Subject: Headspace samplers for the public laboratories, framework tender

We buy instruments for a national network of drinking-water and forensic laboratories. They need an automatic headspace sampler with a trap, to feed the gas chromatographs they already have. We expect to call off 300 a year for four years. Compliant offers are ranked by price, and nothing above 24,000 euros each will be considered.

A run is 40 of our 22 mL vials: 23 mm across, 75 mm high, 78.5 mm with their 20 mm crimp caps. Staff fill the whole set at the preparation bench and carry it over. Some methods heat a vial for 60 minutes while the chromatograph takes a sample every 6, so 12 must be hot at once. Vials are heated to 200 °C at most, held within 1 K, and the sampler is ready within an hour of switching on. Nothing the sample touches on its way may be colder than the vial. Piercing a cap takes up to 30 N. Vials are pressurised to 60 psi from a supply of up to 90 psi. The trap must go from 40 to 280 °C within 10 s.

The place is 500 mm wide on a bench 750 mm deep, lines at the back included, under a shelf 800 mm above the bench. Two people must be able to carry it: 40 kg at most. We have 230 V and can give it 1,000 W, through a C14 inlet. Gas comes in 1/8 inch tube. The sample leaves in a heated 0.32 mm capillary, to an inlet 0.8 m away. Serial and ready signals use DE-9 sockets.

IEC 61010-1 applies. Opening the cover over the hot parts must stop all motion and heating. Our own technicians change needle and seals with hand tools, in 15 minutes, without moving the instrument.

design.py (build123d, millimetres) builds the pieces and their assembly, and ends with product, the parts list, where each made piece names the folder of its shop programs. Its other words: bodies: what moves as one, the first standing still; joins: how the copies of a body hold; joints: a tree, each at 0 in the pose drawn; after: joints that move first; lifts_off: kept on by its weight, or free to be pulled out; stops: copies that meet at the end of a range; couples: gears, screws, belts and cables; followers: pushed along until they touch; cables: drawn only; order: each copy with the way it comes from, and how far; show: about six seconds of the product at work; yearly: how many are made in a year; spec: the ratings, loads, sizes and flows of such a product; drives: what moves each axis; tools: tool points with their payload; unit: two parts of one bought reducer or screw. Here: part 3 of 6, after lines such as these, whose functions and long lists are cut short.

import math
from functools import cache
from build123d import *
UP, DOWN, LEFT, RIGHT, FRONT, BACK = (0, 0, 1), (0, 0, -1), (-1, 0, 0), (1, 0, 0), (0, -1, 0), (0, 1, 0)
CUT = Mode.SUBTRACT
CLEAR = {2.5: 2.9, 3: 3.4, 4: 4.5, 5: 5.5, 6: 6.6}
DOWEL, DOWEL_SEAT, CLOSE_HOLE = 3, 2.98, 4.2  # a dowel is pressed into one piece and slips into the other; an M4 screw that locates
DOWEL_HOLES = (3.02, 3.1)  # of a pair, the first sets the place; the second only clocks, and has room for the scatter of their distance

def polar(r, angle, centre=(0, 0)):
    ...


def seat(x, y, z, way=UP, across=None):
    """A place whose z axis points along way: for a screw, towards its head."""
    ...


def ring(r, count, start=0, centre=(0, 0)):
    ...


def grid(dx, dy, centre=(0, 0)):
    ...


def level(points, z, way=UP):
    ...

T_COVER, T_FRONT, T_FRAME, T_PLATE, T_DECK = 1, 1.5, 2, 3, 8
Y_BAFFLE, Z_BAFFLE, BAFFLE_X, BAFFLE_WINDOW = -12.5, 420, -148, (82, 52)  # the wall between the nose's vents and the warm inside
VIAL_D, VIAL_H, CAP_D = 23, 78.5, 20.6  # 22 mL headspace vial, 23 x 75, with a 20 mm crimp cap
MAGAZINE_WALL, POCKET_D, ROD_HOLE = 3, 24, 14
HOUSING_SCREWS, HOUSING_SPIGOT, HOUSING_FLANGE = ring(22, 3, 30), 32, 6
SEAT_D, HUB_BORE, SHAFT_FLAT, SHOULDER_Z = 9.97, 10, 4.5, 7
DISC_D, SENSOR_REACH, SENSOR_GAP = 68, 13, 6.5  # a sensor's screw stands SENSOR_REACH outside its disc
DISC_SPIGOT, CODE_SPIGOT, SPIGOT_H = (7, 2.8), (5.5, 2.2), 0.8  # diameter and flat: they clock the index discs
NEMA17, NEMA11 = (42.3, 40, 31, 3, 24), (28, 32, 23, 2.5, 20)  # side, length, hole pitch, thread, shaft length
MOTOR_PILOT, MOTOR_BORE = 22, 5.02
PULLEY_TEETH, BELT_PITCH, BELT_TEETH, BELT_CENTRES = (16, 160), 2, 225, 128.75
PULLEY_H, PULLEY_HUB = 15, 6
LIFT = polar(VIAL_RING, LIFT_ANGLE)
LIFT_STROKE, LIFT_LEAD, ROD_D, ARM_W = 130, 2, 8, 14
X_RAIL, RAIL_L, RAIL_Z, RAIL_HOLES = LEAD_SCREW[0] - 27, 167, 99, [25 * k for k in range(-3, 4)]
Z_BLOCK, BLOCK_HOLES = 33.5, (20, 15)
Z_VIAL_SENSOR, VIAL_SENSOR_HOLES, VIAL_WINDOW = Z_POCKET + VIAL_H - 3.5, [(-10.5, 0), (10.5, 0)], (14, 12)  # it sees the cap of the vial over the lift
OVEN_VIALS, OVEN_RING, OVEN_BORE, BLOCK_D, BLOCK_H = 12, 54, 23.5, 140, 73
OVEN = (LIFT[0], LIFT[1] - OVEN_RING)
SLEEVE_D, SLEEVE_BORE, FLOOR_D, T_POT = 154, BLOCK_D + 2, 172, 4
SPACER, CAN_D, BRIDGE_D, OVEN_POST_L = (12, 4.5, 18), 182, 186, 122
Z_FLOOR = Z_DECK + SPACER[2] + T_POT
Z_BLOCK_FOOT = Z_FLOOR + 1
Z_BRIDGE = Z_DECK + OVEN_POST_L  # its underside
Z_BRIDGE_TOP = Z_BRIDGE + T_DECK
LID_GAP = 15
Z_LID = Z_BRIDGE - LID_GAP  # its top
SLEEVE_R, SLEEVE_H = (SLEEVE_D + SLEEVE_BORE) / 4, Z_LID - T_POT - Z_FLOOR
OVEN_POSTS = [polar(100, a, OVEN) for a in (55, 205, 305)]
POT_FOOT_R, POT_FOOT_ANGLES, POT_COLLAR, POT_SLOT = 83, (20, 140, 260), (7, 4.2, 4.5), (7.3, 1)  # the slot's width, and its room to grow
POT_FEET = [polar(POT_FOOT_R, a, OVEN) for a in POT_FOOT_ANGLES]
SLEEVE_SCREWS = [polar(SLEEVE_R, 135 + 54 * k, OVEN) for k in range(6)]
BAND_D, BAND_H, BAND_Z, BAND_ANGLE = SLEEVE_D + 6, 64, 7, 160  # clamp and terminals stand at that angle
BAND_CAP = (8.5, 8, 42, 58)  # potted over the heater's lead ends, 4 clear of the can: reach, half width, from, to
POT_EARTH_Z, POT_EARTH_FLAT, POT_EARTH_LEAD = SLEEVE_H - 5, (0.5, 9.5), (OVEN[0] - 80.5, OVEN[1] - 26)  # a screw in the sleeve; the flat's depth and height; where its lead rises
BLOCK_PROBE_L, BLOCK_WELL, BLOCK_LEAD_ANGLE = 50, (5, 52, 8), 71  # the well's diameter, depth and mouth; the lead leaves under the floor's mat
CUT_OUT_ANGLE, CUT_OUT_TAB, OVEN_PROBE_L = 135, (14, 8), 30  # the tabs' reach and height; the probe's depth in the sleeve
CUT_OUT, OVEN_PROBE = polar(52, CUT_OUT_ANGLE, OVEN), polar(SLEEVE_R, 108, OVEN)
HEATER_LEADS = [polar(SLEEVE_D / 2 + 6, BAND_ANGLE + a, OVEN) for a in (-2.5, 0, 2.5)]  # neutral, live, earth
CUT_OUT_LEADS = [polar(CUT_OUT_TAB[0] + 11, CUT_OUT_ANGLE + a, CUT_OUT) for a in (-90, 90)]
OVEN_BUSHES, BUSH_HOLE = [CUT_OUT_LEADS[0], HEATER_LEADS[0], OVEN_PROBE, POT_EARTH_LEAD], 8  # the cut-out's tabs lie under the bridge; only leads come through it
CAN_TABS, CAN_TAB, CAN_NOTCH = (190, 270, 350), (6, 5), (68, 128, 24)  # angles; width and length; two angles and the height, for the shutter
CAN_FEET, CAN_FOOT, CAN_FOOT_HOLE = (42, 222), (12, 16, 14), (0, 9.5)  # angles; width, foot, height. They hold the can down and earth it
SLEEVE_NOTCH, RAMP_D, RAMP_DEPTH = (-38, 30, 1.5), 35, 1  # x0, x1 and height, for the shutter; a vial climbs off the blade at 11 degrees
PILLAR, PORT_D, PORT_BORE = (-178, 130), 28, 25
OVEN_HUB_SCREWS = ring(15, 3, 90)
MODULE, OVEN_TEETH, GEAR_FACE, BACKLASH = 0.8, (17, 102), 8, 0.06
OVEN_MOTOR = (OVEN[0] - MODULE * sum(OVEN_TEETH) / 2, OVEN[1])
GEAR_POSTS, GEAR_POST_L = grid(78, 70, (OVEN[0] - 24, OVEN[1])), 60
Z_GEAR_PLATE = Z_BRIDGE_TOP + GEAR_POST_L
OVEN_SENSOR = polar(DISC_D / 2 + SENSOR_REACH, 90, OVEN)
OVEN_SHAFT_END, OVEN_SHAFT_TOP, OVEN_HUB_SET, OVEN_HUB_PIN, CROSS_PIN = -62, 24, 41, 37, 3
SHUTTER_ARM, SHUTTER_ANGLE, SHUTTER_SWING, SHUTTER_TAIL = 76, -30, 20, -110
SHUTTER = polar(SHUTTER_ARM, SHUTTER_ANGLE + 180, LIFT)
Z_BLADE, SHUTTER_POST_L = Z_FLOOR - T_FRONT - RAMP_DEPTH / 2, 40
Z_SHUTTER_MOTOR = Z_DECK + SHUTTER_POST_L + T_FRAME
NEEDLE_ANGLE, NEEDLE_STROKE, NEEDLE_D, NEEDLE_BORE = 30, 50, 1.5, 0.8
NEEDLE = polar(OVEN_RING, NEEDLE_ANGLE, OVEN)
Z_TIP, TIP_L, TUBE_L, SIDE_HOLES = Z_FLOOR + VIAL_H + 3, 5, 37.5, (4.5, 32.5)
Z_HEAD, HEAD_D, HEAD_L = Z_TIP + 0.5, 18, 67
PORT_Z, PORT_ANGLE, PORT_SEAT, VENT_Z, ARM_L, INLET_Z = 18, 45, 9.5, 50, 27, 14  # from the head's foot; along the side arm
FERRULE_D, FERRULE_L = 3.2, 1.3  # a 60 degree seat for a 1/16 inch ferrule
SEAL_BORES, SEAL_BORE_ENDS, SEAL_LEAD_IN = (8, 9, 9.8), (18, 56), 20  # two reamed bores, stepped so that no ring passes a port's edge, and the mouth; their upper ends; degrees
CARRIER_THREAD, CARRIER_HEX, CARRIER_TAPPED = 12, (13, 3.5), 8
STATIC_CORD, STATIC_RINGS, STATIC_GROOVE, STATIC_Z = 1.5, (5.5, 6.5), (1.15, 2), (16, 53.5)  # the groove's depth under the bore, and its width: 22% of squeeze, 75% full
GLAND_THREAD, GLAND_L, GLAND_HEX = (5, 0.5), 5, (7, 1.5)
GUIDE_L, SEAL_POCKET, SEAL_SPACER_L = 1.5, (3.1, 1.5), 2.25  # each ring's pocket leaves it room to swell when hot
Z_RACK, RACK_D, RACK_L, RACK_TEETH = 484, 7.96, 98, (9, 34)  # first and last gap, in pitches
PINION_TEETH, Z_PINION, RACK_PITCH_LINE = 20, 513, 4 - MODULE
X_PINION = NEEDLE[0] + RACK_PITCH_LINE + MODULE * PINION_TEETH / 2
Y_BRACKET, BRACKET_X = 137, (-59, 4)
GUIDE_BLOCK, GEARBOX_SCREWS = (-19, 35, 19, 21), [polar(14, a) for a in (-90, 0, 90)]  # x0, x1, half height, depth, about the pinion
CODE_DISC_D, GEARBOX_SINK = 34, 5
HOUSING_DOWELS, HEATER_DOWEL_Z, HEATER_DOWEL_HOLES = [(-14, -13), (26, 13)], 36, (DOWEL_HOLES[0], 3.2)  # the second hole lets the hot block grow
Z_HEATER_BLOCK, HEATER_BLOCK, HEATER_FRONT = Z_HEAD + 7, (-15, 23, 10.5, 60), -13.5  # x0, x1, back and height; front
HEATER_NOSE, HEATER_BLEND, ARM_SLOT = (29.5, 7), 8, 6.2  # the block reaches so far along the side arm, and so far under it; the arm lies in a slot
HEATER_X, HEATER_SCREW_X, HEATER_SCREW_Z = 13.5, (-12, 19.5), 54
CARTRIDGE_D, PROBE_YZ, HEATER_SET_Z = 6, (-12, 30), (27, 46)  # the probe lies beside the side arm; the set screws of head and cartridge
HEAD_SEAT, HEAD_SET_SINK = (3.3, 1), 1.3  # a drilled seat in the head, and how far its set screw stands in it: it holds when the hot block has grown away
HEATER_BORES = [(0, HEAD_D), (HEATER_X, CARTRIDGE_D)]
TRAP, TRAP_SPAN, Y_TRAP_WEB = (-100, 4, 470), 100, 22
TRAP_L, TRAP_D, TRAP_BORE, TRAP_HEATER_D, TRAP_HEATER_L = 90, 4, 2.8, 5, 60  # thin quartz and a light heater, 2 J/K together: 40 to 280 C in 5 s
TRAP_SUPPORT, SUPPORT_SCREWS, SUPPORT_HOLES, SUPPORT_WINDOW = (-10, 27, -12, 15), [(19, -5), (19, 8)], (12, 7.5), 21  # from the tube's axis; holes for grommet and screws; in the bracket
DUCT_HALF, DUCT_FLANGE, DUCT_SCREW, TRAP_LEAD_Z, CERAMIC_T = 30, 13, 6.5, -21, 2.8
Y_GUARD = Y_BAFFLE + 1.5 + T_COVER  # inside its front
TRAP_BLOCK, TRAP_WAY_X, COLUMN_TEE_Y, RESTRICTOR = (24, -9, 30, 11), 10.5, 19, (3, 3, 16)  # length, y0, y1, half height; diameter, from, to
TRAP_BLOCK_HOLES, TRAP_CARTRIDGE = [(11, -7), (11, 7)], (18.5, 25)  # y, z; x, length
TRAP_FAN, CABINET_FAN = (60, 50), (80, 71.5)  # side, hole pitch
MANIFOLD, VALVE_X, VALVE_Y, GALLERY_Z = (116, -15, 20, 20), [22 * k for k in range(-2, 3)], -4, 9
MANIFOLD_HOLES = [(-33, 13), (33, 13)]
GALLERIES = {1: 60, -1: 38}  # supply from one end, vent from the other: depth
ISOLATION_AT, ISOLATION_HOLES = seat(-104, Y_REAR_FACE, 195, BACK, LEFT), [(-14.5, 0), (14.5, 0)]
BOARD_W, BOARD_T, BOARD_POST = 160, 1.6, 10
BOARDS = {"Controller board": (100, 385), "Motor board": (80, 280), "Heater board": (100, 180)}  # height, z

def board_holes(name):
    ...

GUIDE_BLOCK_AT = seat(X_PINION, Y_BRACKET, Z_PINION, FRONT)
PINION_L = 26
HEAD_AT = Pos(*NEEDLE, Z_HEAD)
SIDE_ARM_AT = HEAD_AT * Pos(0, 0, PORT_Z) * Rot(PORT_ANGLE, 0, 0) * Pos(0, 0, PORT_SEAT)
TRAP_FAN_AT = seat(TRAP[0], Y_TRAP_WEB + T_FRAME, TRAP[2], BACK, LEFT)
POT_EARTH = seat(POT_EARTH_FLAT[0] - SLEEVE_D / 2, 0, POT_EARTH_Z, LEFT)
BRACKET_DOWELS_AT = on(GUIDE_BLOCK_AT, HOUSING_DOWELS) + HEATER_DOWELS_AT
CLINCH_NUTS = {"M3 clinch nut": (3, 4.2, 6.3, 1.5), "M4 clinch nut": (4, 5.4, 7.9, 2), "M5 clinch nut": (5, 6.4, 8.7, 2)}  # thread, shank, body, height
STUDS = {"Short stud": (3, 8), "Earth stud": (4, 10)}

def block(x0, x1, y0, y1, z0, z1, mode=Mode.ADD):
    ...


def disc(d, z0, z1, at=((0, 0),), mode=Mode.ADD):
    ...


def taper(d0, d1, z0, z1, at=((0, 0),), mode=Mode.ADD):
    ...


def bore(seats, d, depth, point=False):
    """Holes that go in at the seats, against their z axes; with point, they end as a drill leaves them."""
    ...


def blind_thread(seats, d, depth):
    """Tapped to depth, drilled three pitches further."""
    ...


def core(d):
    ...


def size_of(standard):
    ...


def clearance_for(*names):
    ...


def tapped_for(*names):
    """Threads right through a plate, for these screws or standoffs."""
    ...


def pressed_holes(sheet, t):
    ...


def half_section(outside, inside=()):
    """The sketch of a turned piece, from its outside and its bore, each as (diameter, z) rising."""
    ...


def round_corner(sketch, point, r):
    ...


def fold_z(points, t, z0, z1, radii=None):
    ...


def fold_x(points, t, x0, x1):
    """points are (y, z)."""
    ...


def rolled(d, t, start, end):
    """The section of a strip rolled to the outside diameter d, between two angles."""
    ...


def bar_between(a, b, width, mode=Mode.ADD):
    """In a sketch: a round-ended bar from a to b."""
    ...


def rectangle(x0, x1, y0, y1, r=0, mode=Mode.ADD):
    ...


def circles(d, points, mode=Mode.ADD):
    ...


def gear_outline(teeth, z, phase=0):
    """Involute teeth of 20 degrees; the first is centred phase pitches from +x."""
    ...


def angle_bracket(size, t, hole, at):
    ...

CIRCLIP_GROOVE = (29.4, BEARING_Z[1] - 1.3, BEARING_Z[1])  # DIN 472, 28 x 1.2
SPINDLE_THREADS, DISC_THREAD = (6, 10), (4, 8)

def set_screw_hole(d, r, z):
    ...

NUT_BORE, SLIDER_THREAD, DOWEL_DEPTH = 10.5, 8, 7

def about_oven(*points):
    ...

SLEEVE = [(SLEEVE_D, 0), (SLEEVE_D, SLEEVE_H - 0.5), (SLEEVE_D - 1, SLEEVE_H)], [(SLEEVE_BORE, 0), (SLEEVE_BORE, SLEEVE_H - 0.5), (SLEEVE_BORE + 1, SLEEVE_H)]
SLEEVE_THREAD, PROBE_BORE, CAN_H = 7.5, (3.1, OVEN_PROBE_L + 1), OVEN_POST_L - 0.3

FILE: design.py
def make_heater_sleeve():
    x0, x1, h = SLEEVE_NOTCH
    with BuildPart() as sleeve:
        revolve(half_section(*SLEEVE), Axis.Z)
        block(x0, x1, 0, SLEEVE_D, 0, h, CUT)
        blind_thread(level(about_oven(*SLEEVE_SCREWS), SLEEVE_H) + level(about_oven(*SLEEVE_SCREWS), 0, DOWN), 3, SLEEVE_THREAD)
        bore(level(about_oven(OVEN_PROBE), SLEEVE_H), *PROBE_BORE, point=True)
        block(-SLEEVE_D, POT_EARTH.position.X, -20, 20, SLEEVE_H - POT_EARTH_FLAT[1], SLEEVE_H, CUT)
        bore([POT_EARTH], 4, (SLEEVE_D - SLEEVE_BORE) / 2)  # tapped
    return sleeve.part


CAN_TAB_ANGLE = math.degrees(CAN_TAB[0] / (CAN_D - T_COVER))


def make_oven_can():  # it stands on the deck, clear of the hot pot, and goes on after the heater is clamped
    with BuildPart() as can:
        disc(CAN_D, 0, CAN_H)
        disc(CAN_D - 2 * T_COVER, 0, CAN_H, mode=CUT)
        extrude(rolled(CAN_D + 2, 3, *CAN_NOTCH[:2]), CAN_NOTCH[2], dir=UP, mode=CUT)
        for a in CAN_TABS:
            extrude(rolled(CAN_D, T_COVER, a - CAN_TAB_ANGLE, a + CAN_TAB_ANGLE), CAN_TAB[1], dir=DOWN)
    return can.part


def make_can_foot():
    return angle_bracket(CAN_FOOT, T_COVER, CLEAR[4], CAN_FOOT_HOLE)


def make_oven_lid():
    with BuildPart() as lid:
        disc(SLEEVE_D + 4, Z_LID - T_POT, Z_LID, [OVEN])
        disc(44, 0, Z_LID, [OVEN], CUT)
        disc(HEAD_D + 2.5, 0, Z_LID, [NEEDLE], CUT)
        clearance_for("Oven lid screw")
        tapped_for("Cut-out screw")
        bore(level([OVEN_PROBE], Z_LID), 4, T_POT)  # tapped
    return lid.part


def head_slot(mode):
    """In a sketch: room round the head's hot block."""
    (x, y), (x0, x1, back, _) = NEEDLE, HEATER_BLOCK
    rectangle(x + x0 - 3, x + x1 + 3, y + HEATER_FRONT - 9, y + back + 2, 3, mode)


def make_bridge():
    with BuildPart() as bridge:
        with BuildSketch(Plane.XY.offset(Z_BRIDGE)):
            circles(BRIDGE_D, [OVEN])
            for point in OVEN_POSTS:
                bar_between(OVEN, point, 18)
            rectangle(BRACKET_X[0], 1, OVEN[1], Y_BRACKET + 32, 5)
            head_slot(CUT)
            circles(24, [OVEN], CUT)
            circles(5, [CUT_OUT], CUT)  # a rod resets the cut-out through it
            circles(BUSH_HOLE, OVEN_BUSHES, CUT)
        extrude(amount=T_DECK, dir=UP)
        clearance_for("Bridge screw")
        tapped_for("Gear plate standoff", "Needle bracket screw", "Trap bracket screw", "Earth screw")
    return bridge.part


OVEN_POCKETS = ring(OVEN_RING, OVEN_VIALS, 90)
OVEN_BLOCK = [(BLOCK_D - 2, 0), (BLOCK_D, 1), (BLOCK_D, BLOCK_H - 1), (BLOCK_D - 2, BLOCK_H)]
BLOCK_RECESS, BORE_LEAD_IN = (16, 4.5), 1


def make_oven_block():
    with BuildPart() as oven:
        revolve(half_section(OVEN_BLOCK), Axis.Z)
        disc(OVEN_BORE, 0, BLOCK_H, OVEN_POCKETS, CUT)
        taper(OVEN_BORE + 2 * BORE_LEAD_IN, OVEN_BORE, 0, BORE_LEAD_IN, OVEN_POCKETS, CUT)
        bore([seat(0, 0, BLOCK_H)], *BLOCK_RECESS)
        well, depth, mouth = BLOCK_WELL
        bore([seat(0, 0, 0, DOWN)], well, depth, point=True)
        taper(mouth, well, 0, (mouth - well) / 2, mode=CUT)
        blind_thread(level(OVEN_HUB_SCREWS, BLOCK_H), 4, 9)
    return oven.part


OVEN_HUB_H = 48
OVEN_HUB_FLOOR = Z_GEAR_PLATE + OVEN_SHAFT_END - Z_BLOCK_FOOT - BLOCK_H
OVEN_HUB = [(15, -4), (15.95, -3.5), (15.95, 0), (40, 0), (40, 3), (20, 3), (20, 5), (10, 5), (10, 25), (20, 25), (20, OVEN_HUB_H - 0.5), (19, OVEN_HUB_H)]  # the neck checks the heat


def make_oven_hub():
    with BuildPart() as hub:
        revolve(half_section(OVEN_HUB), Axis.Z)
        disc(HUB_BORE, OVEN_HUB_FLOOR, OVEN_HUB_H, mode=CUT)
        taper(HUB_BORE, HUB_BORE + 0.6, OVEN_HUB_H - 0.3, OVEN_HUB_H, mode=CUT)
        set_screw_hole(4, 10, OVEN_HUB_SET)
        bore([seat(10, 0, OVEN_HUB_PIN, RIGHT)], CROSS_PIN, 21)  # the block hangs on this pin
        disc(CLEAR[4], 0, 3, OVEN_HUB_SCREWS, CUT)
    return hub.part


def make_gear_plate():
    (x0, y0), (x1, y1) = GEAR_POSTS[0], GEAR_POSTS[-1]
    with BuildPart() as plate:
        with BuildSketch(Plane.XY.offset(Z_GEAR_PLATE)):
            rectangle(x0 - 9, x1 + 10, y0 - 8, OVEN_SENSOR[1] + 7, 5)
            circles(HOUSING_SPIGOT, [OVEN], CUT)
            circles(MOTOR_PILOT + 0.05, [OVEN_MOTOR], CUT)
        extrude(amount=T_PLATE, dir=UP)
        clearance_for("Gear plate screw", "Oven motor screw")
        tapped_for("Oven housing screw")
        bore(level([OVEN_SENSOR], Z_GEAR_PLATE + T_PLATE), 3, T_PLATE)
    return plate.part


def tip_d(teeth):
    return MODULE * (teeth + 2)


GEAR_L = GEAR_FACE + 8
GEAR_HUBS = {"gear": 22, "pinion": 11.4}


def spur_gear(teeth, hub, shaft, thread, phase=0):
    with BuildPart() as gear:
        extrude(gear_outline(teeth, 0, phase), GEAR_FACE, dir=UP)
        disc(hub, GEAR_FACE, GEAR_L)
        disc(shaft, 0, GEAR_L, mode=CUT)
        taper(shaft + 0.6, shaft, 0, 0.3, mode=CUT)
        set_screw_hole(thread, hub / 2, GEAR_FACE + 4)
    return gear.part


def make_oven_gear():
    return spur_gear(OVEN_TEETH[1], GEAR_HUBS["gear"], HUB_BORE, 4, 0.5)


def make_oven_pinion():
    return spur_gear(OVEN_TEETH[0], GEAR_HUBS["pinion"], MOTOR_BORE, 3)


SHUTTER_HUB_FLOOR = Z_SHUTTER_MOTOR - NEMA11[4] - Z_BLADE  # the end of the shaft sets the blade's height
SHUTTER_HUB = [(7.9, 0), (7.9, T_FRONT), (14, T_FRONT), (14, 13), (13, 13.5)], [(0, 0), (0, SHUTTER_HUB_FLOOR), (5.05, SHUTTER_HUB_FLOOR), (5.05, 13.2), (5.65, 13.5)]


def make_shutter_blade():
    with BuildPart() as blade:
        with BuildSketch():
            Circle(10)
            bar_between((0, 0), (SHUTTER_ARM, 0), 10)
            circles(POCKET_D - 0.4, [(SHUTTER_ARM, 0)])
            bar_between((SHUTTER_ARM, 0), polar(SHUTTER_ARM, -10), ROD_D + 4, CUT)  # shuts round the raised rod
            bar_between((0, 0), polar(21, SHUTTER_TAIL - SHUTTER_ANGLE), 6)  # breaks the light barrier
            Circle(4, mode=CUT)
        extrude(amount=T_FRONT)
    return blade.part


def make_shutter_hub():
    with BuildPart() as hub:
        revolve(half_section(*SHUTTER_HUB), Axis.Z)
        set_screw_hole(3, 7, 9)
    return hub.part


def make_shutter_plate():
    x, y = SHUTTER
    with BuildPart() as plate:
        with BuildSketch(Plane.XY.offset(Z_SHUTTER_MOTOR - T_FRAME)):
            rectangle(x - 16, x + 17, y - 15, y + 23, 3)
            circles(MOTOR_PILOT + 0.2, [SHUTTER], CUT)
        extrude(amount=T_FRAME, dir=UP)
        clearance_for("Shutter motor screw", "Shutter plate screw")
    return plate.part


# ================================================================ needle unit
CHAMBER_D, ARM_D, ARM_SPIGOT, CAPILLARY_WAY, TUBE_D = 2.6, 6, (4, 6.5), 1.7, 1.65
HEAD = [(HEAD_D - 1, 0), (HEAD_D - 0.04, 0.5), (HEAD_D - 0.04, HEAD_L - 0.5), (HEAD_D - 1, HEAD_L)]
HEAD_BORE = [(SEAL_BORES[0], 0)] + [point for d, wider, z in zip(SEAL_BORES, SEAL_BORES[1:], SEAL_BORE_ENDS)
                                    for point in ((d, z), (wider, round(z + (wider - d) / 2 / math.tan(math.radians(SEAL_LEAD_IN)), 1)))]
HEAD_BORE += [(core(CARRIER_THREAD), HEAD_BORE[-1][1]), (core(CARRIER_THREAD), HEAD_L)]
VENT_PORT = seat(0, -HEAD_D / 2, VENT_Z + (HEAD_D - SEAL_BORES[1]) / 2, (0, *polar(1, 180 - PORT_ANGLE)))  # parallel to the side arm; a tail of tube is brazed in
VENT_SPOT, VENT_HOLES = (4, 3.5), [(TUBE_D, 3), (1, 7.5)]  # a spot face, on which the drills start; diameter and depth
VENT_FACE = VENT_PORT * Pos(0, 0, -1)
HEAD_SEAT_AT = seat(-HEAD_D / 2, 0, Z_HEATER_BLOCK + HEATER_SET_Z[0] - Z_HEAD, LEFT)


def ferrule(z, mode=Mode.ADD):
    """The cone of a ferrule or of its seat, its wide end at z."""
    taper(CAPILLARY_WAY, FERRULE_D, z - FERRULE_L, z, mode=mode)


def make_sampling_head():
    port = HEAD_AT.inverse() * SIDE_ARM_AT
    with BuildPart() as head:
        revolve(half_section(HEAD, HEAD_BORE), Axis.Z)
        bore([seat(0, 0, HEAD_L)], CARRIER_THREAD, CARRIER_TAPPED)
        bore([port * Pos(0, 0, 9)], ARM_SPIGOT[0] + 0.05, 9)
        bore([port], CAPILLARY_WAY, PORT_SEAT / 2, point=True)
        bore([VENT_FACE * Pos(0, 0, VENT_SPOT[1])], *VENT_SPOT)
        for d, depth in VENT_HOLES:
            bore([VENT_FACE], d, depth, point=True)
        bore([HEAD_SEAT_AT], *HEAD_SEAT, point=True)
    return head.part


ARM_THREAD = 7
SIDE_ARM = [(ARM_SPIGOT[0] - 0.4, 0), (ARM_SPIGOT[0], 0.2), ARM_SPIGOT, (ARM_D, ARM_SPIGOT[1]), (ARM_D, ARM_L - ARM_THREAD - 2), (4.6, ARM_L - ARM_THREAD - 2), (4.6, ARM_L - ARM_THREAD),
            (ARM_D, ARM_L - ARM_THREAD), (ARM_D, ARM_L - 0.6), (4.8, ARM_L)]
GAS_INLET = seat(0, ARM_D / 2, INLET_Z, BACK)


def make_side_arm():
    with BuildPart() as arm:
        revolve(half_section(SIDE_ARM), Axis.Z)
        disc(CAPILLARY_WAY, 0, ARM_L, mode=CUT)
        ferrule(ARM_L, CUT)
        bore([GAS_INLET], TUBE_D, ARM_D / 2 - 0.5, point=True)
    return arm.part


GLAND_D, GLAND_CORE, GLAND_RELIEF = GLAND_THREAD[0], GLAND_THREAD[0] - GLAND_THREAD[1], 1.5
SEAL_NUT = ([(7.8, -GLAND_HEX[1]), (7.8, 0), (GLAND_CORE - 0.2, 0), (GLAND_CORE - 0.2, GLAND_RELIEF), (GLAND_D, GLAND_RELIEF), (GLAND_D, GLAND_L - 1), (GLAND_CORE - 0.2, GLAND_L - 0.65), (GLAND_CORE - 0.2, GLAND_L)],
            [(2, -GLAND_HEX[1]), (2, GLAND_L)])


def spanner_flats(across, z0, z1):
    with BuildSketch(Plane.XY.offset(z0)) as sketch:
        Circle(across)
        RegularPolygon(across / 2, 6, major_radius=False, mode=CUT)
    extrude(sketch.sketch, z1 - z0, dir=UP, mode=CUT)


def make_seal_nut():  # the lower one also strips the vial off the needle
    with BuildPart() as nut:
        revolve(half_section(*SEAL_NUT), Axis.Z)
        spanner_flats(GLAND_HEX[0], -GLAND_HEX[1], 0)
    return nut.part


# From each end of the carrier: a nut, a guide ring, then O-rings, each with a spacer behind it; two at the foot and one at the top. The nuts seat on their heads, so nothing depends on a preload.
CARRIER_L, CARRIER_DS = HEAD_L + CARRIER_HEX[1], [d - 0.04 for d in SEAL_BORES[:2]]
CARRIER_ENDS, CARRIER_SEALS, GLAND_DEPTH = [seat(0, 0, 0, DOWN), seat(0, 0, CARRIER_L)], (2, 1), GLAND_L + GUIDE_L
POCKET_DEPTHS = [GLAND_DEPTH + count * (SEAL_POCKET[1] + SEAL_SPACER_L) for count in CARRIER_SEALS]
CARRIER_PORTS = [seat(0, -CARRIER_DS[0] / 2, z, FRONT) for z in (PORT_Z + SEAL_BORES[1] / 2, VENT_Z)]  # each lies in a ring-shaped room, so the carrier may stop at any angle
CARRIER_STEP, CARRIER_THREAD_Z = CARRIER_PORTS[0].position.Z + 1.5, (HEAD_L - 6.5, HEAD_L - 2)
SEAL_CARRIER = [(CARRIER_DS[0] - 1, 0), (CARRIER_DS[0], 0.5), (CARRIER_DS[0], CARRIER_STEP), (CARRIER_DS[1], CARRIER_STEP + 0.5), (CARRIER_DS[1], CARRIER_THREAD_Z[0]),
                (CARRIER_THREAD - 1.4, CARRIER_THREAD_Z[0]), (CARRIER_THREAD, CARRIER_THREAD_Z[0] + 0.7), (CARRIER_THREAD, HEAD_L), (15, HEAD_L), (15, CARRIER_L)]
CARRIER_GROOVES = [(d - 2 * STATIC_GROOVE[0], z - STATIC_GROOVE[1] / 2, z + STATIC_GROOVE[1] / 2) for d, z in zip(SEAL_BORES, STATIC_Z)]  # root, from, to
CARRIER_GROOVES += [(CARRIER_DS[0], VENT_Z - 1.5, VENT_Z + 1.5), (CARRIER_THREAD - 1.4, CARRIER_THREAD_Z[1], HEAD_L)]  # the vent's room, and the thread's relief
GUIDE_RING = [(GLAND_CORE - 0.08, 0), (GLAND_CORE - 0.08, GUIDE_L)], [(NEEDLE_D + 0.1, 0), (NEEDLE_D + 0.1, GUIDE_L)]
SEAL_SPACER = [(SEAL_POCKET[0] - 0.15, 0), (SEAL_POCKET[0] - 0.15, SEAL_SPACER_L)], [(CAPILLARY_WAY, 0), (CAPILLARY_WAY, SEAL_SPACER_L)]
SPIGOT, SPIGOT_L = NEEDLE_BORE - 0.04, 3
NEEDLE_TIP = [(0.3, 0), (NEEDLE_D, 3), (NEEDLE_D, TIP_L), (SPIGOT, TIP_L), (SPIGOT, TIP_L + SPIGOT_L)]
STEM_L = Z_RACK - Z_TIP - TIP_L - TUBE_L
NEEDLE_STEM = [(SPIGOT, -SPIGOT_L), (SPIGOT, 0), (NEEDLE_D, 0), (NEEDLE_D, STEM_L)]
NEEDLE_HEAD = [(4.5, -4), (4.5, 0)], [(NEEDLE_D + 0.05, -4), (NEEDLE_D + 0.05, 0)]
CAP_NUT_TOP, CAP_NUT_THREAD, RACK_DOG = Z_PINION - GUIDE_BLOCK[2] - Z_RACK, 7.5, 2
# The rack's end seats in the cap nut, and leaves the needle's head 0.5 to each side: the seals alone centre the needle.
CAP_NUT = [(11, -6), (12, -5.5), (12, CAP_NUT_TOP - 0.5), (11, CAP_NUT_TOP)], [(2.5, -6), (2.5, -4.1), (5.5, -4.1), (5.5, 0), (core(8), 0), (core(8), RACK_DOG), (8, RACK_DOG), (8, CAP_NUT_TOP)]
RACK = [(6.4, 0), (6.4, RACK_DOG), (RACK_D, RACK_DOG + 0.8), (RACK_D, CAP_NUT_THREAD), (6.2, CAP_NUT_THREAD), (6.2, CAP_NUT_THREAD + 2.5),
        (RACK_D, CAP_NUT_THREAD + 2.5), (RACK_D, RACK_L - 0.5), (RACK_D - 1, RACK_L)]


@cache
def turned(outside, inside=()):
    with BuildPart() as part:
        revolve(half_section(outside, inside), Axis.Z)
    return part.part


def make_seal_carrier():
    with BuildPart() as carrier:
        revolve(half_section(SEAL_CARRIER), Axis.Z)
        for root, z0, z1 in CARRIER_GROOVES:
            revolve(half_section([(HEAD_D, z0), (HEAD_D, z1)], [(root, z0), (root, z1)]), Axis.Z, mode=CUT)
        disc(CHAMBER_D, 0, CARRIER_L, mode=CUT)
        for end, depth in zip(CARRIER_ENDS, POCKET_DEPTHS):
            bore([end], SEAL_POCKET[0], depth)
        bore(CARRIER_ENDS, GLAND_CORE, GLAND_DEPTH)
        bore(CARRIER_ENDS, GLAND_D, GLAND_L)
        bore(CARRIER_PORTS, CAPILLARY_WAY, CARRIER_DS[0])
        spanner_flats(CARRIER_HEX[0], HEAD_L, CARRIER_L)
    return carrier.part


def make_seal_spacer():
    return turned(*map(tuple, SEAL_SPACER))


def make_guide_ring():
    return turned(*map(tuple, GUIDE_RING))


def make_needle_tip():
    return turned(tuple(NEEDLE_TIP))


def make_needle_stem():
    return turned(tuple(NEEDLE_STEM))


def make_needle_head():
    return turned(*map(tuple, NEEDLE_HEAD))


def make_cap_nut():
    return turned(*map(tuple, CAP_NUT))


def make_needle_tube():
    with BuildPart() as tube:
        disc(NEEDLE_D, 0, TUBE_L)
        disc(NEEDLE_BORE, 0, TUBE_L, mode=CUT)
        bore([seat(0, -NEEDLE_D / 2, z, FRONT) for z in SIDE_HOLES], 0.5, NEEDLE_D / 2)
    return tube.part


RACK_PITCH = math.pi * MODULE
RACK_GAPS = [Z_PINION - Z_RACK + (k - 11) * RACK_PITCH for k in range(RACK_TEETH[0], RACK_TEETH[1] + 1)]
RACK_FLAT = RACK_PITCH_LINE - 1.25 * MODULE  # below the teeth, so that the rack lifts out past its pinion


def make_rack():
    flank, half = math.tan(math.radians(20)), (RACK_PITCH / 2 + BACKLASH) / 2
    with BuildPart() as rack:
        revolve(half_section(RACK), Axis.Z)
        with BuildSketch(Plane.XZ):
            with Locations(*[(RACK_PITCH_LINE, z) for z in RACK_GAPS]):
                Polygon(*[(x, side * (half + x * flank)) for x, side in ((-1.25 * MODULE, -1), (1, -1), (1, 1), (-1.25 * MODULE, 1))], align=None)
        extrude(amount=5, both=True, mode=CUT)
        block(RACK_FLAT, 5, -5, 5, 0, RACK_GAPS[0], CUT)
        blind_thread([seat(0, 0, RACK_L)], *DISC_THREAD)
    return rack.part


PINION_HUB, PINION_FACE, PINION_NOSE, PINION_BORE, PINION_THREAD = (13.6, 7), 10, 8, (8.02, 16.5), (3, 6)


def make_needle_pinion():
    with BuildPart() as pinion:
        disc(PINION_HUB[0], 0, PINION_HUB[1])
        extrude(gear_outline(PINION_TEETH, PINION_HUB[1]), PINION_FACE + 1, dir=UP)
        disc(PINION_NOSE, PINION_HUB[1], PINION_L)
        disc(PINION_BORE[0], 0, PINION_BORE[1], mode=CUT)
        taper(PINION_BORE[0] + 0.6, PINION_BORE[0], 0, 0.3, mode=CUT)
        set_screw_hole(3, PINION_HUB[0] / 2, 3.5)
        disc(CODE_SPIGOT[0], PINION_L, PINION_L + SPIGOT_H)
        block(-5, 5, CODE_SPIGOT[1], 5, PINION_L, PINION_L + SPIGOT_H, CUT)
        blind_thread([seat(0, 0, PINION_L + SPIGOT_H)], *PINION_THREAD)
    return pinion.part


PINION_ROOM = 19
RACK_WAY = (NEEDLE[0] - X_PINION, Y_BRACKET - NEEDLE[1])  # x and z in the housing


def make_rack_housing():
    x0, x1, half, depth = GUIDE_BLOCK
    with BuildPart() as housing:
        block(x0, x1, -half, half, 0, depth)
        disc(PINION_ROOM, 0, depth, mode=CUT)
        bore([seat(RACK_WAY[0], half, RACK_WAY[1], BACK)], 8, 2 * half)
        disc(CLEAR[3], 0, depth, GEARBOX_SCREWS, CUT)
        bore(level(GEARBOX_SCREWS, depth), 6, GEARBOX_SINK)
        for place, d in zip(level(HOUSING_DOWELS, 0, DOWN), DOWEL_HOLES):
            bore([place], d, DOWEL_DEPTH, point=True)
        blind_thread(level([(CODE_DISC_D / 2 + SENSOR_REACH, 0)], depth), 3, 6)
    return housing.part


def make_needle_bracket():
    with BuildPart() as bracket:
        fold_x([(Y_BRACKET, Z_PINION + 21), (Y_BRACKET, Z_BRIDGE_TOP), (Y_BRACKET + 28, Z_BRIDGE_TOP)], T_PLATE, *BRACKET_X)
        bore([GUIDE_BLOCK_AT], MOTOR_PILOT + 0.05, T_PLATE)
        bore(BRACKET_DOWELS_AT, DOWEL_SEAT, T_PLATE)
        clearance_for("Needle bracket screw", "Gearbox screw")
        tapped_for("Heater block screw")
    return bracket.part


HEATER_ENDS = [seat(HEATER_BLOCK[0], *PROBE_YZ, LEFT), seat(HEATER_BLOCK[1], *PROBE_YZ, RIGHT)]  # for the probe and the cut-out
HEATER_SET_HOLES = [(seat(HEATER_BLOCK[0], 0, HEATER_SET_Z[0], LEFT), -HEATER_BLOCK[0] - HEAD_D / 2), (seat(HEATER_X, HEATER_FRONT, HEATER_SET_Z[1], FRONT), -HEATER_FRONT - CARTRIDGE_D / 2)]  # and their walls


def along_arm(s, t=0):
    """y and z in the heater block: s along the side arm from the needle, t over it."""
    return polar(t, 90 - PORT_ANGLE, polar(s, 180 - PORT_ANGLE, (0, Z_HEAD + PORT_Z - Z_HEATER_BLOCK)))


FRONT_ALONG_ARM = -HEATER_FRONT / math.sin(math.radians(PORT_ANGLE))
HEATER_OUTLINE = [(HEATER_BLOCK[2], 0), (HEATER_FRONT, 0), along_arm(FRONT_ALONG_ARM - HEATER_NOSE[1], -HEATER_NOSE[1]), along_arm(HEATER_NOSE[0], -HEATER_NOSE[1]),
                  along_arm(HEATER_NOSE[0], HEATER_NOSE[0] - FRONT_ALONG_ARM), (HEATER_FRONT, HEATER_BLOCK[3]), HEATER_BLOCK[2:]]
SLOT_START = HEAD_D / 2  # along the arm, inside the head's bore


def make_heater_block():  # it holds the whole head and its side arm, so that the sample passes no cold spot
    (x0, x1, back, h), front = HEATER_BLOCK, HEATER_FRONT
    inner, outer = along_arm(SLOT_START), along_arm(HEATER_NOSE[0] + 10)
    with BuildPart() as heater:
        with BuildSketch(Plane.YZ.offset(x0)) as outline:
            Polygon(*HEATER_OUTLINE[::-1], align=None)
            for corner in (HEATER_OUTLINE[2], HEATER_OUTLINE[4]):
                round_corner(outline, corner, HEATER_BLEND)
        extrude(amount=x1 - x0, dir=RIGHT)
        for x, d in HEATER_BORES:
            disc(d, 0, h, [(x, 0)], CUT)
        with BuildSketch(Plane.YZ):  # the head is lowered in with its arm and both tails in this slot, which sets its height and angle
            Polygon(inner, (inner[0], h), (outer[0], h), outer, align=None)
        extrude(amount=ARM_SLOT / 2, both=True, mode=CUT)
        bore([Pos(0, *outer) * Rot(PORT_ANGLE, 0, 0)], ARM_SLOT, math.dist(inner, outer))
        for place, wall in HEATER_SET_HOLES:
            bore([place], 3, wall + 1)
        bore([seat(x, front, HEATER_SCREW_Z, FRONT) for x in HEATER_SCREW_X], CLEAR[3], back - front)
        for x, d in zip(HEATER_SCREW_X, HEATER_DOWEL_HOLES):
            bore([seat(x, back, HEATER_DOWEL_Z, BACK)], d, DOWEL_DEPTH, point=True)
        blind_thread(HEATER_ENDS, 4, 5.2)
    return heater.part


def make_trap_bracket():
    (x, y, z), t = TRAP, T_FRAME
    x0, x1, front = x - TRAP_SPAN / 2, x + TRAP_SPAN / 2, Y_GUARD + 1
    with BuildPart() as bracket:
        fold_x([(Y_TRAP_WEB, z + DUCT_HALF + DUCT_FLANGE), (Y_TRAP_WEB, Z_BRIDGE_TOP), (Y_TRAP_WEB + 22, Z_BRIDGE_TOP)], t, x0 + 6, x1 - 6)
        fold_z([(x1, front), (x1, Y_TRAP_WEB + t), (x0, Y_TRAP_WEB + t), (x0, front)], t, z - DUCT_HALF + 1, z + DUCT_HALF - 1)
        bore([TRAP_FAN_AT], TRAP_FAN[0] - 4, t)
        bore([seat(x1, y, z, RIGHT)], 16, t)  # clear of the hot connector
        bore([seat(x0, y, z, LEFT)], SUPPORT_WINDOW, t)
        bore([seat(x0, y, z + TRAP_LEAD_Z, LEFT)], 10, t)
        clearance_for("Trap bracket screw")
        pressed_holes("Trap bracket", T_FRAME)
    return bracket.part


def make_trap_support():
    with BuildPart() as support:
        with BuildSketch():
            rectangle(*TRAP_SUPPORT, 3)
            circles(SUPPORT_HOLES[0], [(0, 0)], CUT)
            circles(SUPPORT_HOLES[1], SUPPORT_SCREWS, CUT)
        extrude(amount=T_FRAME)
    return support.part


def make_trap_guard():  # keeps fingers off the trap, and leads the air from the hood's baffle over it
    (x, _, z), reach = TRAP, DUCT_HALF + DUCT_FLANGE
    with BuildPart() as guard:
        fold_x([(Y_TRAP_WEB, z - reach), (Y_TRAP_WEB, z - DUCT_HALF), (Y_GUARD, z - DUCT_HALF), (Y_GUARD, z + DUCT_HALF), (Y_TRAP_WEB, z + DUCT_HALF), (Y_TRAP_WEB, z + reach)],
               T_COVER, x - TRAP_SPAN / 2, x + TRAP_SPAN / 2)
        with BuildSketch(Plane.XZ.offset(-Y_GUARD)):
            with Locations((x, z)), GridLocations(0, 8, 1, 6):
                SlotOverall(BAFFLE_WINDOW[0], 5)
        extrude(amount=T_COVER, dir=FRONT, mode=CUT)
        clearance_for("Trap guard screw")
    return guard.part


TRAP_PORTS = {"sample": seat(TRAP_WAY_X, 0, -TRAP_BLOCK[3], DOWN), "purge": seat(TRAP_WAY_X, 0, TRAP_BLOCK[3]),
              "column": seat(TRAP_WAY_X, COLUMN_TEE_Y, TRAP_BLOCK[3]), "isolation": seat(TRAP_WAY_X, TRAP_BLOCK[2], 0, BACK)}
TRAP_MOUTH, TRAP_CARTRIDGE_AT = seat(0, 0, 0, LEFT), seat(TRAP_CARTRIDGE[0], TRAP_BLOCK[2], 0, BACK)
TRAP_BLOCK_ENDS = [seat(TRAP_BLOCK[0], -3, 0, RIGHT), seat(TRAP_WAY_X, COLUMN_TEE_Y, -TRAP_BLOCK[3], DOWN)]  # for the probe and the cut-out
TRAP_PORT_THREAD, TRAP_MOUTH_THREAD = (4.5, 6), (5.5, 7.5)  # tapped, drilled


def make_trap_block():
    length, y0, y1, half = TRAP_BLOCK
    with BuildPart() as part:
        block(0, length, y0, y1, -half, half)
        bore(TRAP_PORTS.values(), 5, TRAP_PORT_THREAD[0])
        bore(TRAP_PORTS.values(), core(5), TRAP_PORT_THREAD[1], point=True)
        bore([TRAP_MOUTH], 8, TRAP_MOUTH_THREAD[0])
        bore([TRAP_MOUTH], core(8), TRAP_MOUTH_THREAD[1])
        bore([TRAP_PORTS["purge"]], 2, 2 * half)
        bore([TRAP_PORTS["column"]], CAPILLARY_WAY, half, point=True)
        bore([TRAP_MOUTH], CAPILLARY_WAY, TRAP_WAY_X, point=True)
        bore([TRAP_PORTS["isolation"]], RESTRICTOR[0] - 0.02, y1 - RESTRICTOR[1] + 1, point=True)
        bore([TRAP_PORTS["isolation"] * Pos(0, 0, RESTRICTOR[1] - y1)], CAPILLARY_WAY, RESTRICTOR[1], point=True)
        bore([TRAP_CARTRIDGE_AT], CARTRIDGE_D, TRAP_CARTRIDGE[1], point=True)
        bore([seat(TRAP_CARTRIDGE[0], y1 - 4, half)], 3, half)
        blind_thread(TRAP_BLOCK_ENDS, 4, 5.2)
        bore([seat(length, y, z, RIGHT) for y, z in TRAP_BLOCK_HOLES], CLEAR[3], length)
    return part.part


# ================================================================ manifold and boards
PORT_THREAD, VALVE_THREAD, VALVE_OUTLET = 7, 5, 7


def make_manifold():
    length, y0, y1, h = MANIFOLD
    ends = {side: seat(side * length / 2, VALVE_Y, GALLERY_Z, (side, 0, 0)) for side in GALLERIES}
    outlets = [seat(x, y1, GALLERY_Z, BACK) for x in VALVE_X]
    with BuildPart() as manifold:
        block(-length / 2, length / 2, y0, y1, 0, h)
        for side, depth in GALLERIES.items():
            bore([ends[side]], core(8), depth, point=True)
        bore(ends.values(), 8, PORT_THREAD)
        blind_thread(outlets, 8, PORT_THREAD)
        bore(outlets, 2, y1 - VALVE_Y - VALVE_OUTLET, point=True)
        bore(level([(x, VALVE_Y + VALVE_OUTLET) for x in VALVE_X], h), 2, h - GALLERY_Z, point=True)
        valves = level([(x, VALVE_Y) for x in VALVE_X], h)
        bore(valves, core(5), h - GALLERY_Z, point=True)
        bore(valves, 5, VALVE_THREAD)
        disc(CLEAR[4], 0, h, MANIFOLD_HOLES, CUT)
    return manifold.part


def bare_board(name):
    with BuildPart() as board:
        with BuildSketch():
            Rectangle(BOARD_W, BOARDS[name][0])
            circles(3.2, board_holes(name), CUT)
        extrude(amount=BOARD_T)
    return board.part


def make_controller_board():
    return bare_board("Controller board")

def make_motor_board():
    return bare_board("Motor board")


def make_heater_board():
    return bare_board("Heater board")


# ================================================================ bought parts
def hexagon(across, z0, z1, mode=Mode.ADD):
    with BuildSketch(Plane.XY.offset(z0)) as sketch:
        RegularPolygon(across / 2, 6, major_radius=False)
    extrude(sketch.sketch, z1 - z0, dir=UP, mode=mode)


def tube(d, hole, z0, z1):
    return turned(((d, z0), (d, z1)), ((hole, z0), (hole, z1)))


@cache
def make_screw(standard):
    kind, (d, length) = standard.split()[0], size_of(standard)
    shank = [(0.77 * d, -length), (d, 0.12 * d - length)]
    heads = {"ISO7380": [(d, 0), (1.9 * d, 0), (1.9 * d, 0.1 * d), (1.6 * d, 0.33 * d), (0.9 * d, 0.55 * d)],
             "ISO7045": [(d, 0), (2 * d, 0), (2 * d, 0.35 * d), (1.75 * d, 0.62 * d), (1.2 * d, 0.78 * d)],
             "TAPPING": [(d, 0), (1.9 * d, 0), (1.9 * d, 0.45 * d), (1.25 * d, 0.83 * d)],
             "ISO4762": [(d, 0), (1.5 * d + 1, 0), (1.5 * d + 1, 0.9 * d), (1.3 * d + 1, d)],
             "ISO10642": [(d, -0.62 * d), (2.24 * d, 0)], "ISO4026": [(d, 0)]}
    top = heads[kind][-1][1]
    with BuildPart() as screw:
        revolve(half_section(([(0.6, -length), (d, 0.8 * d - length)] if kind == "TAPPING" else shank) + heads[kind]), Axis.Z)
        if kind in ("ISO7045", "TAPPING"):
            for a, b in ((0.5 * d, 0.1 * d), (0.1 * d, 0.5 * d)):
                block(-a, a, -b, b, top - 0.4 * d, top, CUT)
        else:
            hexagon({"ISO4762": 0.8, "ISO4026": 0.5}.get(kind, 0.63) * d, top - 0.4 * d, top, CUT)
    return screw.part


@cache
def make_nut(standard):
    d = int(standard[-1])
    with BuildPart() as nut:
        hexagon(1.5 * d + 1, 0, 0.8 * d)
        if "10511" in standard:
            taper(1.65 * d, 1.4 * d, 0.8 * d, d + 1)
        disc(d, 0, 2 * d, mode=CUT)
    return nut.part


def make_pressed(piece):
    if piece in STUDS:
        d, length = STUDS[piece]
        return turned(((d, 0), (d, length - 0.12 * d), (0.77 * d, length)))
    d, shank, body, height = CLINCH_NUTS[piece]
    return turned(((shank, -0.9), (shank, 0), (body, 0), (body, height)), ((d, -0.9), (d, height)))


@cache
def make_standoff(d, length):
    with BuildPart() as standoff:
        hexagon(1.5 * d + 1, 0, length)
        disc(d, -6, 0)
        disc(d, length - 8, length, mode=CUT)
    return standoff.part


@cache
def make_vial():
    return turned(((VIAL_D - 4, 0), (VIAL_D - 1, 0.7), (VIAL_D, 2.5), (VIAL_D, 62.5), (VIAL_D - 1.2, 65), (17, 68), (16.4, 69.5), (16.4, 72), (20, 72), (20, 75.2)),
                  ((0, 0), (0, 1.4), (VIAL_D - 4, 1.4), (VIAL_D - 2.4, 3), (VIAL_D - 2.4, 62.5), (12.6, 68.5), (12.6, 75.2)))


@cache
def make_vial_cap(pierced=0):
    """The aluminium crimp cap with its septum."""
    with BuildPart() as cap:
        revolve(half_section([(18, 71.2), (CAP_D, 71.8), (CAP_D, VIAL_H - 1), (CAP_D - 2, VIAL_H)],
                             [(17.4, 71.2), (17.4, 72), (20, 72), (20, 75.2), (pierced, 75.2), (pierced, VIAL_H - 0.4), (9.5, VIAL_H - 0.4), (9.5, VIAL_H)]), Axis.Z)
    return cap.part


def motor_case(side, z0, z1):
    with BuildSketch(Plane.XY.offset(z0)) as sketch:
        Rectangle(side, side)
        chamfer(sketch.vertices(), side / 9.4)
    extrude(sketch.sketch, z1 - z0, dir=UP)


@cache
def make_stepper(size=NEMA17, shaft=5):
    """NEMA flange on z = 0, the shaft towards +z, the plug at -y."""
    side, length, pitch, thread, _ = size
    with BuildPart() as motor:
        motor_case(side, -length, 0)
        disc(MOTOR_PILOT, 0, 2)
        disc(shaft + 0.1, 4 - length, 2, mode=CUT)
        disc(side - 14, 8 - length, -8, mode=CUT)
        disc(thread, -4.5, 0, grid(pitch, pitch), CUT)
        block(-6, 6, -side / 2 - 4, -side / 2, 1 - length, 7 - length)
    return motor.part


@cache
def make_rotor(size=NEMA17, shaft=5, length=None, flat=True):
    side, body, _, _, out = size
    with BuildPart() as rotor:
        disc(shaft, 4.1 - body, length or out)
        disc(side - 14.5, 8.1 - body, -8.1)
        if flat:
            block(-shaft, shaft, shaft / 2 - 0.5, shaft, out - 15, out, CUT)
    return rotor.part


GEARBOX_L, GEARED_MOTOR_L = 27, 61


def make_geared_stepper():
    with BuildPart() as motor:
        motor_case(NEMA17[0], -GEARED_MOTOR_L, -GEARBOX_L)
        disc(36, -GEARBOX_L, 0)
        disc(MOTOR_PILOT, 0, 2)
        disc(8.1, -20, 2, mode=CUT)
        disc(16.2, -16.1, -7.9, mode=CUT)
        disc(3, -8, 0, ring(14, 4), CUT)
        block(-6, 6, -NEMA17[0] / 2 - 4, -NEMA17[0] / 2, 1 - GEARED_MOTOR_L, 7 - GEARED_MOTOR_L)
    return motor.part


def make_geared_output():
    with BuildPart() as shaft:
        disc(8, -19.9, 20)
        disc(16, -16, -8)
        block(-4, 4, 3.5, 4, 5, 20, CUT)
    return shaft.part


def make_lead_nut():
    with BuildPart() as nut:
        disc(22, 0, 3.5)
        disc(10.2, -11.5, 0)
        disc(8, -11.5, 3.5, mode=CUT)
        disc(3.5, 0, 3.5, ring(8, 4), CUT)
    return nut.part


def pitch_d(teeth):
    return teeth * BELT_PITCH / math.pi


def make_pulley(teeth, shaft, hub, thread):
    """GT2, for a 6 mm belt."""
    r, step = pitch_d(teeth) / 2 - 0.254, 360 / teeth
    with BuildPart() as pulley:
        with BuildSketch(Plane.XY.offset(PULLEY_HUB)):
            Polygon(*[polar(r - deep, step * (k + part)) for k in range(teeth) for part, deep in ((0, 0), (0.35, 0), (0.5, 0.75), (0.85, 0.75))], align=None)
        extrude(amount=PULLEY_H - PULLEY_HUB)
        for z in (PULLEY_HUB, PULLEY_H - 1):
            disc(2 * r + 3.2, z, z + 1)
        disc(hub, 0, PULLEY_HUB)
        disc(shaft, 0, PULLEY_H, mode=CUT)
        set_screw_hole(thread, hub / 2, PULLEY_HUB / 2)
    return pulley.part


def make_belt():
    small, large = (pitch_d(n) / 2 for n in PULLEY_TEETH)
    a = math.degrees(math.asin((large - small) / BELT_CENTRES))

    def loop(grow):
        with BuildSketch() as sketch:
            with BuildLine():
                near = ThreePointArc(*[polar(large + grow, b) for b in (180 - a, 270, a)])
                far = ThreePointArc(*[polar(small + grow, b, (0, BELT_CENTRES)) for b in (180 - a, 90, a)])
                Line(near @ 0, far @ 0)
                Line(near @ 1, far @ 1)
            make_face()
        return sketch.sketch

    with BuildPart() as belt:
        extrude(loop(0.376), 6, dir=UP)
        extrude(loop(-0.254), 6, dir=UP, mode=CUT)
    return belt.part


def rail_section(play):
    with BuildSketch(Plane.YZ) as sketch:
        half = [(6 + play, 0), (6 + play, 3.6), (5 + play, 4.6), (5 + play, 5.4), (6 + play, 6.4), (6 + play, 8 + play)]
        Polygon(*half, *[(-y, z) for y, z in half[::-1]], align=None)
    return sketch.sketch


def make_rail():
    with BuildPart() as rail:
        extrude(rail_section(0), RAIL_L / 2, both=True)
        disc(3.5, 0, 8, [(x, 0) for x in RAIL_HOLES], CUT)
        disc(6, 3.5, 8, [(x, 0) for x in RAIL_HOLES], CUT)
    return rail.part


def make_rail_carriage():
    with BuildPart() as carriage:
        block(-10.85, 10.85, -13.5, 13.5, 3, 13)
        block(-17.35, 17.35, -13, 13, 3, 12.5)
        extrude(rail_section(0.1), 18, both=True, mode=CUT)
        disc(3, 9.5, 13, grid(*BLOCK_HOLES[::-1]), CUT)
    return carriage.part


@cache
def make_light_barrier():
    """The screw at the origin, the fork towards +x."""
    with BuildPart() as sensor:
        block(4, 21, -3.5, 3.5, 0, 13)
        block(-4, 4, -3.5, 3.5, 0, 3)
        block(SENSOR_REACH - 1, 21, -4, 4, SENSOR_GAP - 2.5, SENSOR_GAP + 2.5, CUT)
        disc(3.2, 0, 3, mode=CUT)
    return sensor.part


def make_circlip():
    with BuildPart() as clip:
        extrude(rolled(CIRCLIP_GROOVE[0], 2.9, -78, 258), 1.2, dir=UP)
    return clip.part


@cache
def make_o_ring(inside, cord=1):
    with BuildPart() as seal:
        Torus((inside + cord) / 2, cord / 2)
    return seal.part


@cache
def make_dowel(d, length):
    return turned(((0.8 * d, 0), (d, 0.1 * d), (d, length - 0.1 * d), (0.8 * d, length)))


def make_band_heater():
    r, (reach, half, z0, z1) = SLEEVE_D / 2, BAND_CAP
    with BuildPart() as heater:
        disc(BAND_D, 0, BAND_H)
        block(r + 0.5, r + reach, -half, half, z0, z1)  # a closed cap: three insulated leads leave it, and nothing live is bare
        block(r - 1, r + 4, -1.5, 1.5, 0, 40, CUT)
        disc(7, 3, 37, [(r + 6, -5.5), (r + 6, 5.5)])  # the clamp's barrels and its two screws
        with Locations(*[seat(r + 6, -9, z, BACK) for z in (10, 30)]):
            disc(4, 0, 18)
            disc(7, 17.5, 20)
        disc(SLEEVE_D, 0, BAND_H, mode=CUT)
    return heater.part


MAT_D = CAN_D - 2 * T_COVER - 0.6


def make_floor_insulation():
    with BuildPart() as mat:
        with BuildSketch():
            Circle(MAT_D / 2)
            for a in POT_FOOT_ANGLES:
                bar_between(polar(POT_FOOT_R, a), polar(MAT_D / 2, a), SPACER[0], CUT)
            circles(PORT_D + 4, about_oven(LIFT), CUT)
            Circle(8, mode=CUT)
        extrude(amount=SPACER[2], dir=UP)
        with BuildSketch():  # for the lead of the block's probe
            bar_between((0, 0), polar(MAT_D / 2, BLOCK_LEAD_ANGLE), 4)
        extrude(amount=6, dir=UP, mode=CUT)
        with BuildSketch(Plane.XY.offset(SPACER[2])):  # 5 below the shutter's blade
            rectangle(SLEEVE_NOTCH[0] - 10, SLEEVE_NOTCH[1] + 10, OVEN_RING - 20, MAT_D)
            circles(8, about_oven(*SLEEVE_SCREWS))
        extrude(amount=3, dir=DOWN, mode=CUT)
    return mat.part


def make_wall_insulation():
    with BuildPart() as mat:
        extrude(rolled(MAT_D, (MAT_D - BAND_D) / 2 - 0.1, BAND_ANGLE + 10, BAND_ANGLE + 350), Z_BRIDGE - Z_FLOOR, dir=UP)
        extrude(rolled(CAN_D, 14, *CAN_NOTCH[:2]), 4, dir=UP, mode=CUT)  # over the shutter
        disc(16, 0, 5, about_oven(*POT_FEET), CUT)  # over the feet's screws
        extrude(Pos(0, 0, POT_EARTH_Z - 7) * rolled(CAN_D, 14, BAND_ANGLE, BAND_ANGLE + 43), BAND_H, dir=UP, mode=CUT)  # round the earth screw
    return mat.part


def make_lid_insulation():
    with BuildPart() as mat:
        with BuildSketch():
            circles(BAND_D - 1, [OVEN])
            circles(44, [OVEN], CUT)
            circles(34, [CUT_OUT], CUT)
            circles(BUSH_HOLE + 6, SLEEVE_SCREWS + OVEN_BUSHES, CUT)
            bar_between(*CUT_OUT_LEADS, 14, CUT)
            Polygon(CUT_OUT, CUT_OUT_LEADS[1], polar(90, BAND_ANGLE + 8, OVEN), polar(100, CUT_OUT_ANGLE - 6, OVEN), align=None, mode=CUT)
            bar_between(CUT_OUT_LEADS[1], HEATER_LEADS[1], 10, CUT)
            head_slot(CUT)
        extrude(amount=LID_GAP, dir=UP)
    return mat.part


def make_cut_out():
    reach, z = CUT_OUT_TAB
    with BuildPart() as thermostat:
        with BuildSketch():
            SlotCenterToCenter(24, 8)
            circles(3.4, [(-12, 0), (12, 0)], CUT)
        extrude(amount=1)
        disc(15, 0, 12)
        disc(3, 12, 14)  # reset button
        block(-3.15, 3.15, -reach, reach, z - 0.4, z + 0.4)
    return thermostat.part


def make_stem_probe(length):
    with BuildPart() as probe:
        add(make_probe())
        disc(3, -T_POT - length, -T_POT)
    return probe.part


@cache
def make_head_cut_out():
    with BuildPart() as thermostat:
        disc(4, -4, 0)
        disc(15, 0, 11)
        for x in (-4, 4):
            block(x - 0.4, x + 0.4, -2.4, 2.4, 11, 19)
    return thermostat.part


@cache
def make_probe():
    with BuildPart() as probe:
        disc(4, -4, 0)
        hexagon(6, 0, 4)
        disc(3.5, 4, 8)
    return probe.part


@cache
def make_fitting(d=8, length=6, capillary=(1.7, 1)):
    """A compression fitting with its nut; capillary: the bore and length of a restrictor in its foot."""
    with BuildPart() as fitting:
        disc(d, -length, 0)
        hexagon(d + 3, 0, 5)
        disc(6, 5, 8)
        hexagon(8, 8, 15)
        disc(capillary[0], -length, 15, mode=CUT)
        disc(1.7, capillary[1] - length, 15, mode=CUT)
    return fitting.part


CUFF_D, CUFF_GRIP, CUFF_L = 14, 10.5, 3.5


@cache
def make_sleeve_cuff():
    """The heated end of a sleeve, pushed over a nut whose end lies on z = 0."""
    with BuildPart() as cuff:
        disc(CUFF_D, -CUFF_GRIP, CUFF_L)
        hexagon(8, -CUFF_GRIP, 0, CUT)
        disc(1.7, 0, CUFF_L, mode=CUT)
    return cuff.part


def make_capillary_nut():
    with BuildPart() as nut:
        hexagon(8, -6, 4)
        disc(ARM_D, -6, 0, mode=CUT)
        ferrule(0)
        disc(CAPILLARY_WAY - 0.1, -FERRULE_L, 4, mode=CUT)
    return nut.part


UNION_L, UNION_STUB, TRAP_SOCKET, TRAP_FERRULE = 16, 15, 10.5, (6, 2.8)
OUTLET_SHANK, OUTLET_THREAD = 4.5, 8  # its smooth shank stands so far out of the bracket; its thread's length
UNION_BRANCH = seat(11, 0, OUTLET_SHANK + 4, RIGHT)


@cache
def make_union(shank=0):
    """A bulkhead union: its hexagon on z = shank, the body through the wall towards -z."""
    with BuildPart() as union:
        disc(8, -UNION_STUB, shank)
        hexagon(12, shank, shank + 8)
        hexagon(8, shank + 8, shank + UNION_L)
        disc(1.7, -UNION_STUB, shank + UNION_L, mode=CUT)
    return union.part


def trap_socket():
    disc(TRAP_D, -UNION_STUB, TRAP_SOCKET - UNION_STUB, mode=CUT)
    taper(TRAP_FERRULE[0], TRAP_D, -UNION_STUB, TRAP_FERRULE[1] - UNION_STUB, mode=CUT)


def make_trap_outlet_union():
    with BuildPart() as union:
        add(make_union(OUTLET_SHANK))
        with Locations(UNION_BRANCH):
            Cylinder(3, 6, align=(Align.CENTER, Align.CENTER, Align.MAX))
        bore([UNION_BRANCH], 1.7, 10.5)
        trap_socket()
    return union.part


def make_trap_connector():
    """The end of its stub lies as a union's does."""
    with BuildPart() as connector:
        disc(8, -UNION_STUB, CERAMIC_T + 5)
        hexagon(12, CERAMIC_T - 5, CERAMIC_T)
        disc(1.7, -UNION_STUB, CERAMIC_T + 5, mode=CUT)
        trap_socket()
    return connector.part


@cache
def make_trap_nut():
    """With its graphite ferrule; z = 0 on the end of the stub."""
    with BuildPart() as nut:
        hexagon(10, -4, 5)
        disc(8, 0, 5, mode=CUT)
        taper(TRAP_FERRULE[0], TRAP_D + 0.2, 0, TRAP_FERRULE[1] - 0.3)
        disc(TRAP_D, -4, 5, mode=CUT)
    return nut.part


@cache
def make_tube_union():
    with BuildPart() as union:
        disc(6, -11, 11)
        for z0, z1 in ((-11, -4), (-2, 2), (4, 11)):
            hexagon(8, z0, z1)
        disc(1.7, -11, 11, mode=CUT)
    return union.part


def make_isolation_valve():
    with BuildPart() as valve:
        block(-18, 18, -10, 10, 0, 3)
        block(-10, 10, -10, 10, 3, 16)
        disc(19, 16, 42)
        block(-5, 5, -3, 3, 42, 47)
        with Locations(seat(0, 0, 10, BACK)):
            disc(8, -20, 20)
        disc(CLEAR[3], 0, 3, ISOLATION_HOLES, CUT)
    return valve.part


def make_vial_sensor():
    with BuildPart() as sensor:
        block(-14, 14, -6, 6, 0, 3)
        block(-6, 6, -6, 6, 3, 20)
        disc(4, 19.5, 20, [(0, -2.5), (0, 2.5)], CUT)
        disc(3.2, 0, 3, VIAL_SENSOR_HOLES, CUT)
    return sensor.part


@cache
def make_thin_nut():
    with BuildPart() as nut:
        hexagon(13, 0, 4)
        disc(8, 0, 4, mode=CUT)
    return nut.part


@cache
def make_valve():
    with BuildPart() as valve:
        disc(5, -4.5, 0)
        disc(19, 0, 26)
        block(-5, 5, -3, 3, 26, 31)
        disc(1.5, -4.5, 0, mode=CUT)
    return valve.part


@cache
def make_pressure_controller():
    with BuildPart() as controller:
        block(-24, 24, -31, 31, 0, 3)
        block(-24, 24, -20, 20, 3, 42)
        disc(8, 42, 50, [(-14, -8), (14, -8)])
        block(-7, 7, 6, 14, 42, 47)
        disc(CLEAR[4], 0, 3, [(0, -26), (0, 26)], CUT)
    return controller.part


def make_fan(side, pitch):
    with BuildPart() as fan:
        with BuildSketch():
            RectangleRounded(side, side, 4)
            Circle(side / 2 - 2, mode=CUT)
            circles(4.3, grid(pitch, pitch), CUT)
        extrude(amount=25)
        disc(0.44 * side, 0, 23)
        with Locations((0, 0, 1.5)), PolarLocations(0, 2, 45, 180):
            Box(side - 3, 4, 3)
        with PolarLocations(0.33 * side, 7), Locations(Location((0, 0, 13), (40, 0, 0))):
            Box(0.26 * side, 18, 1)
    return fan.part
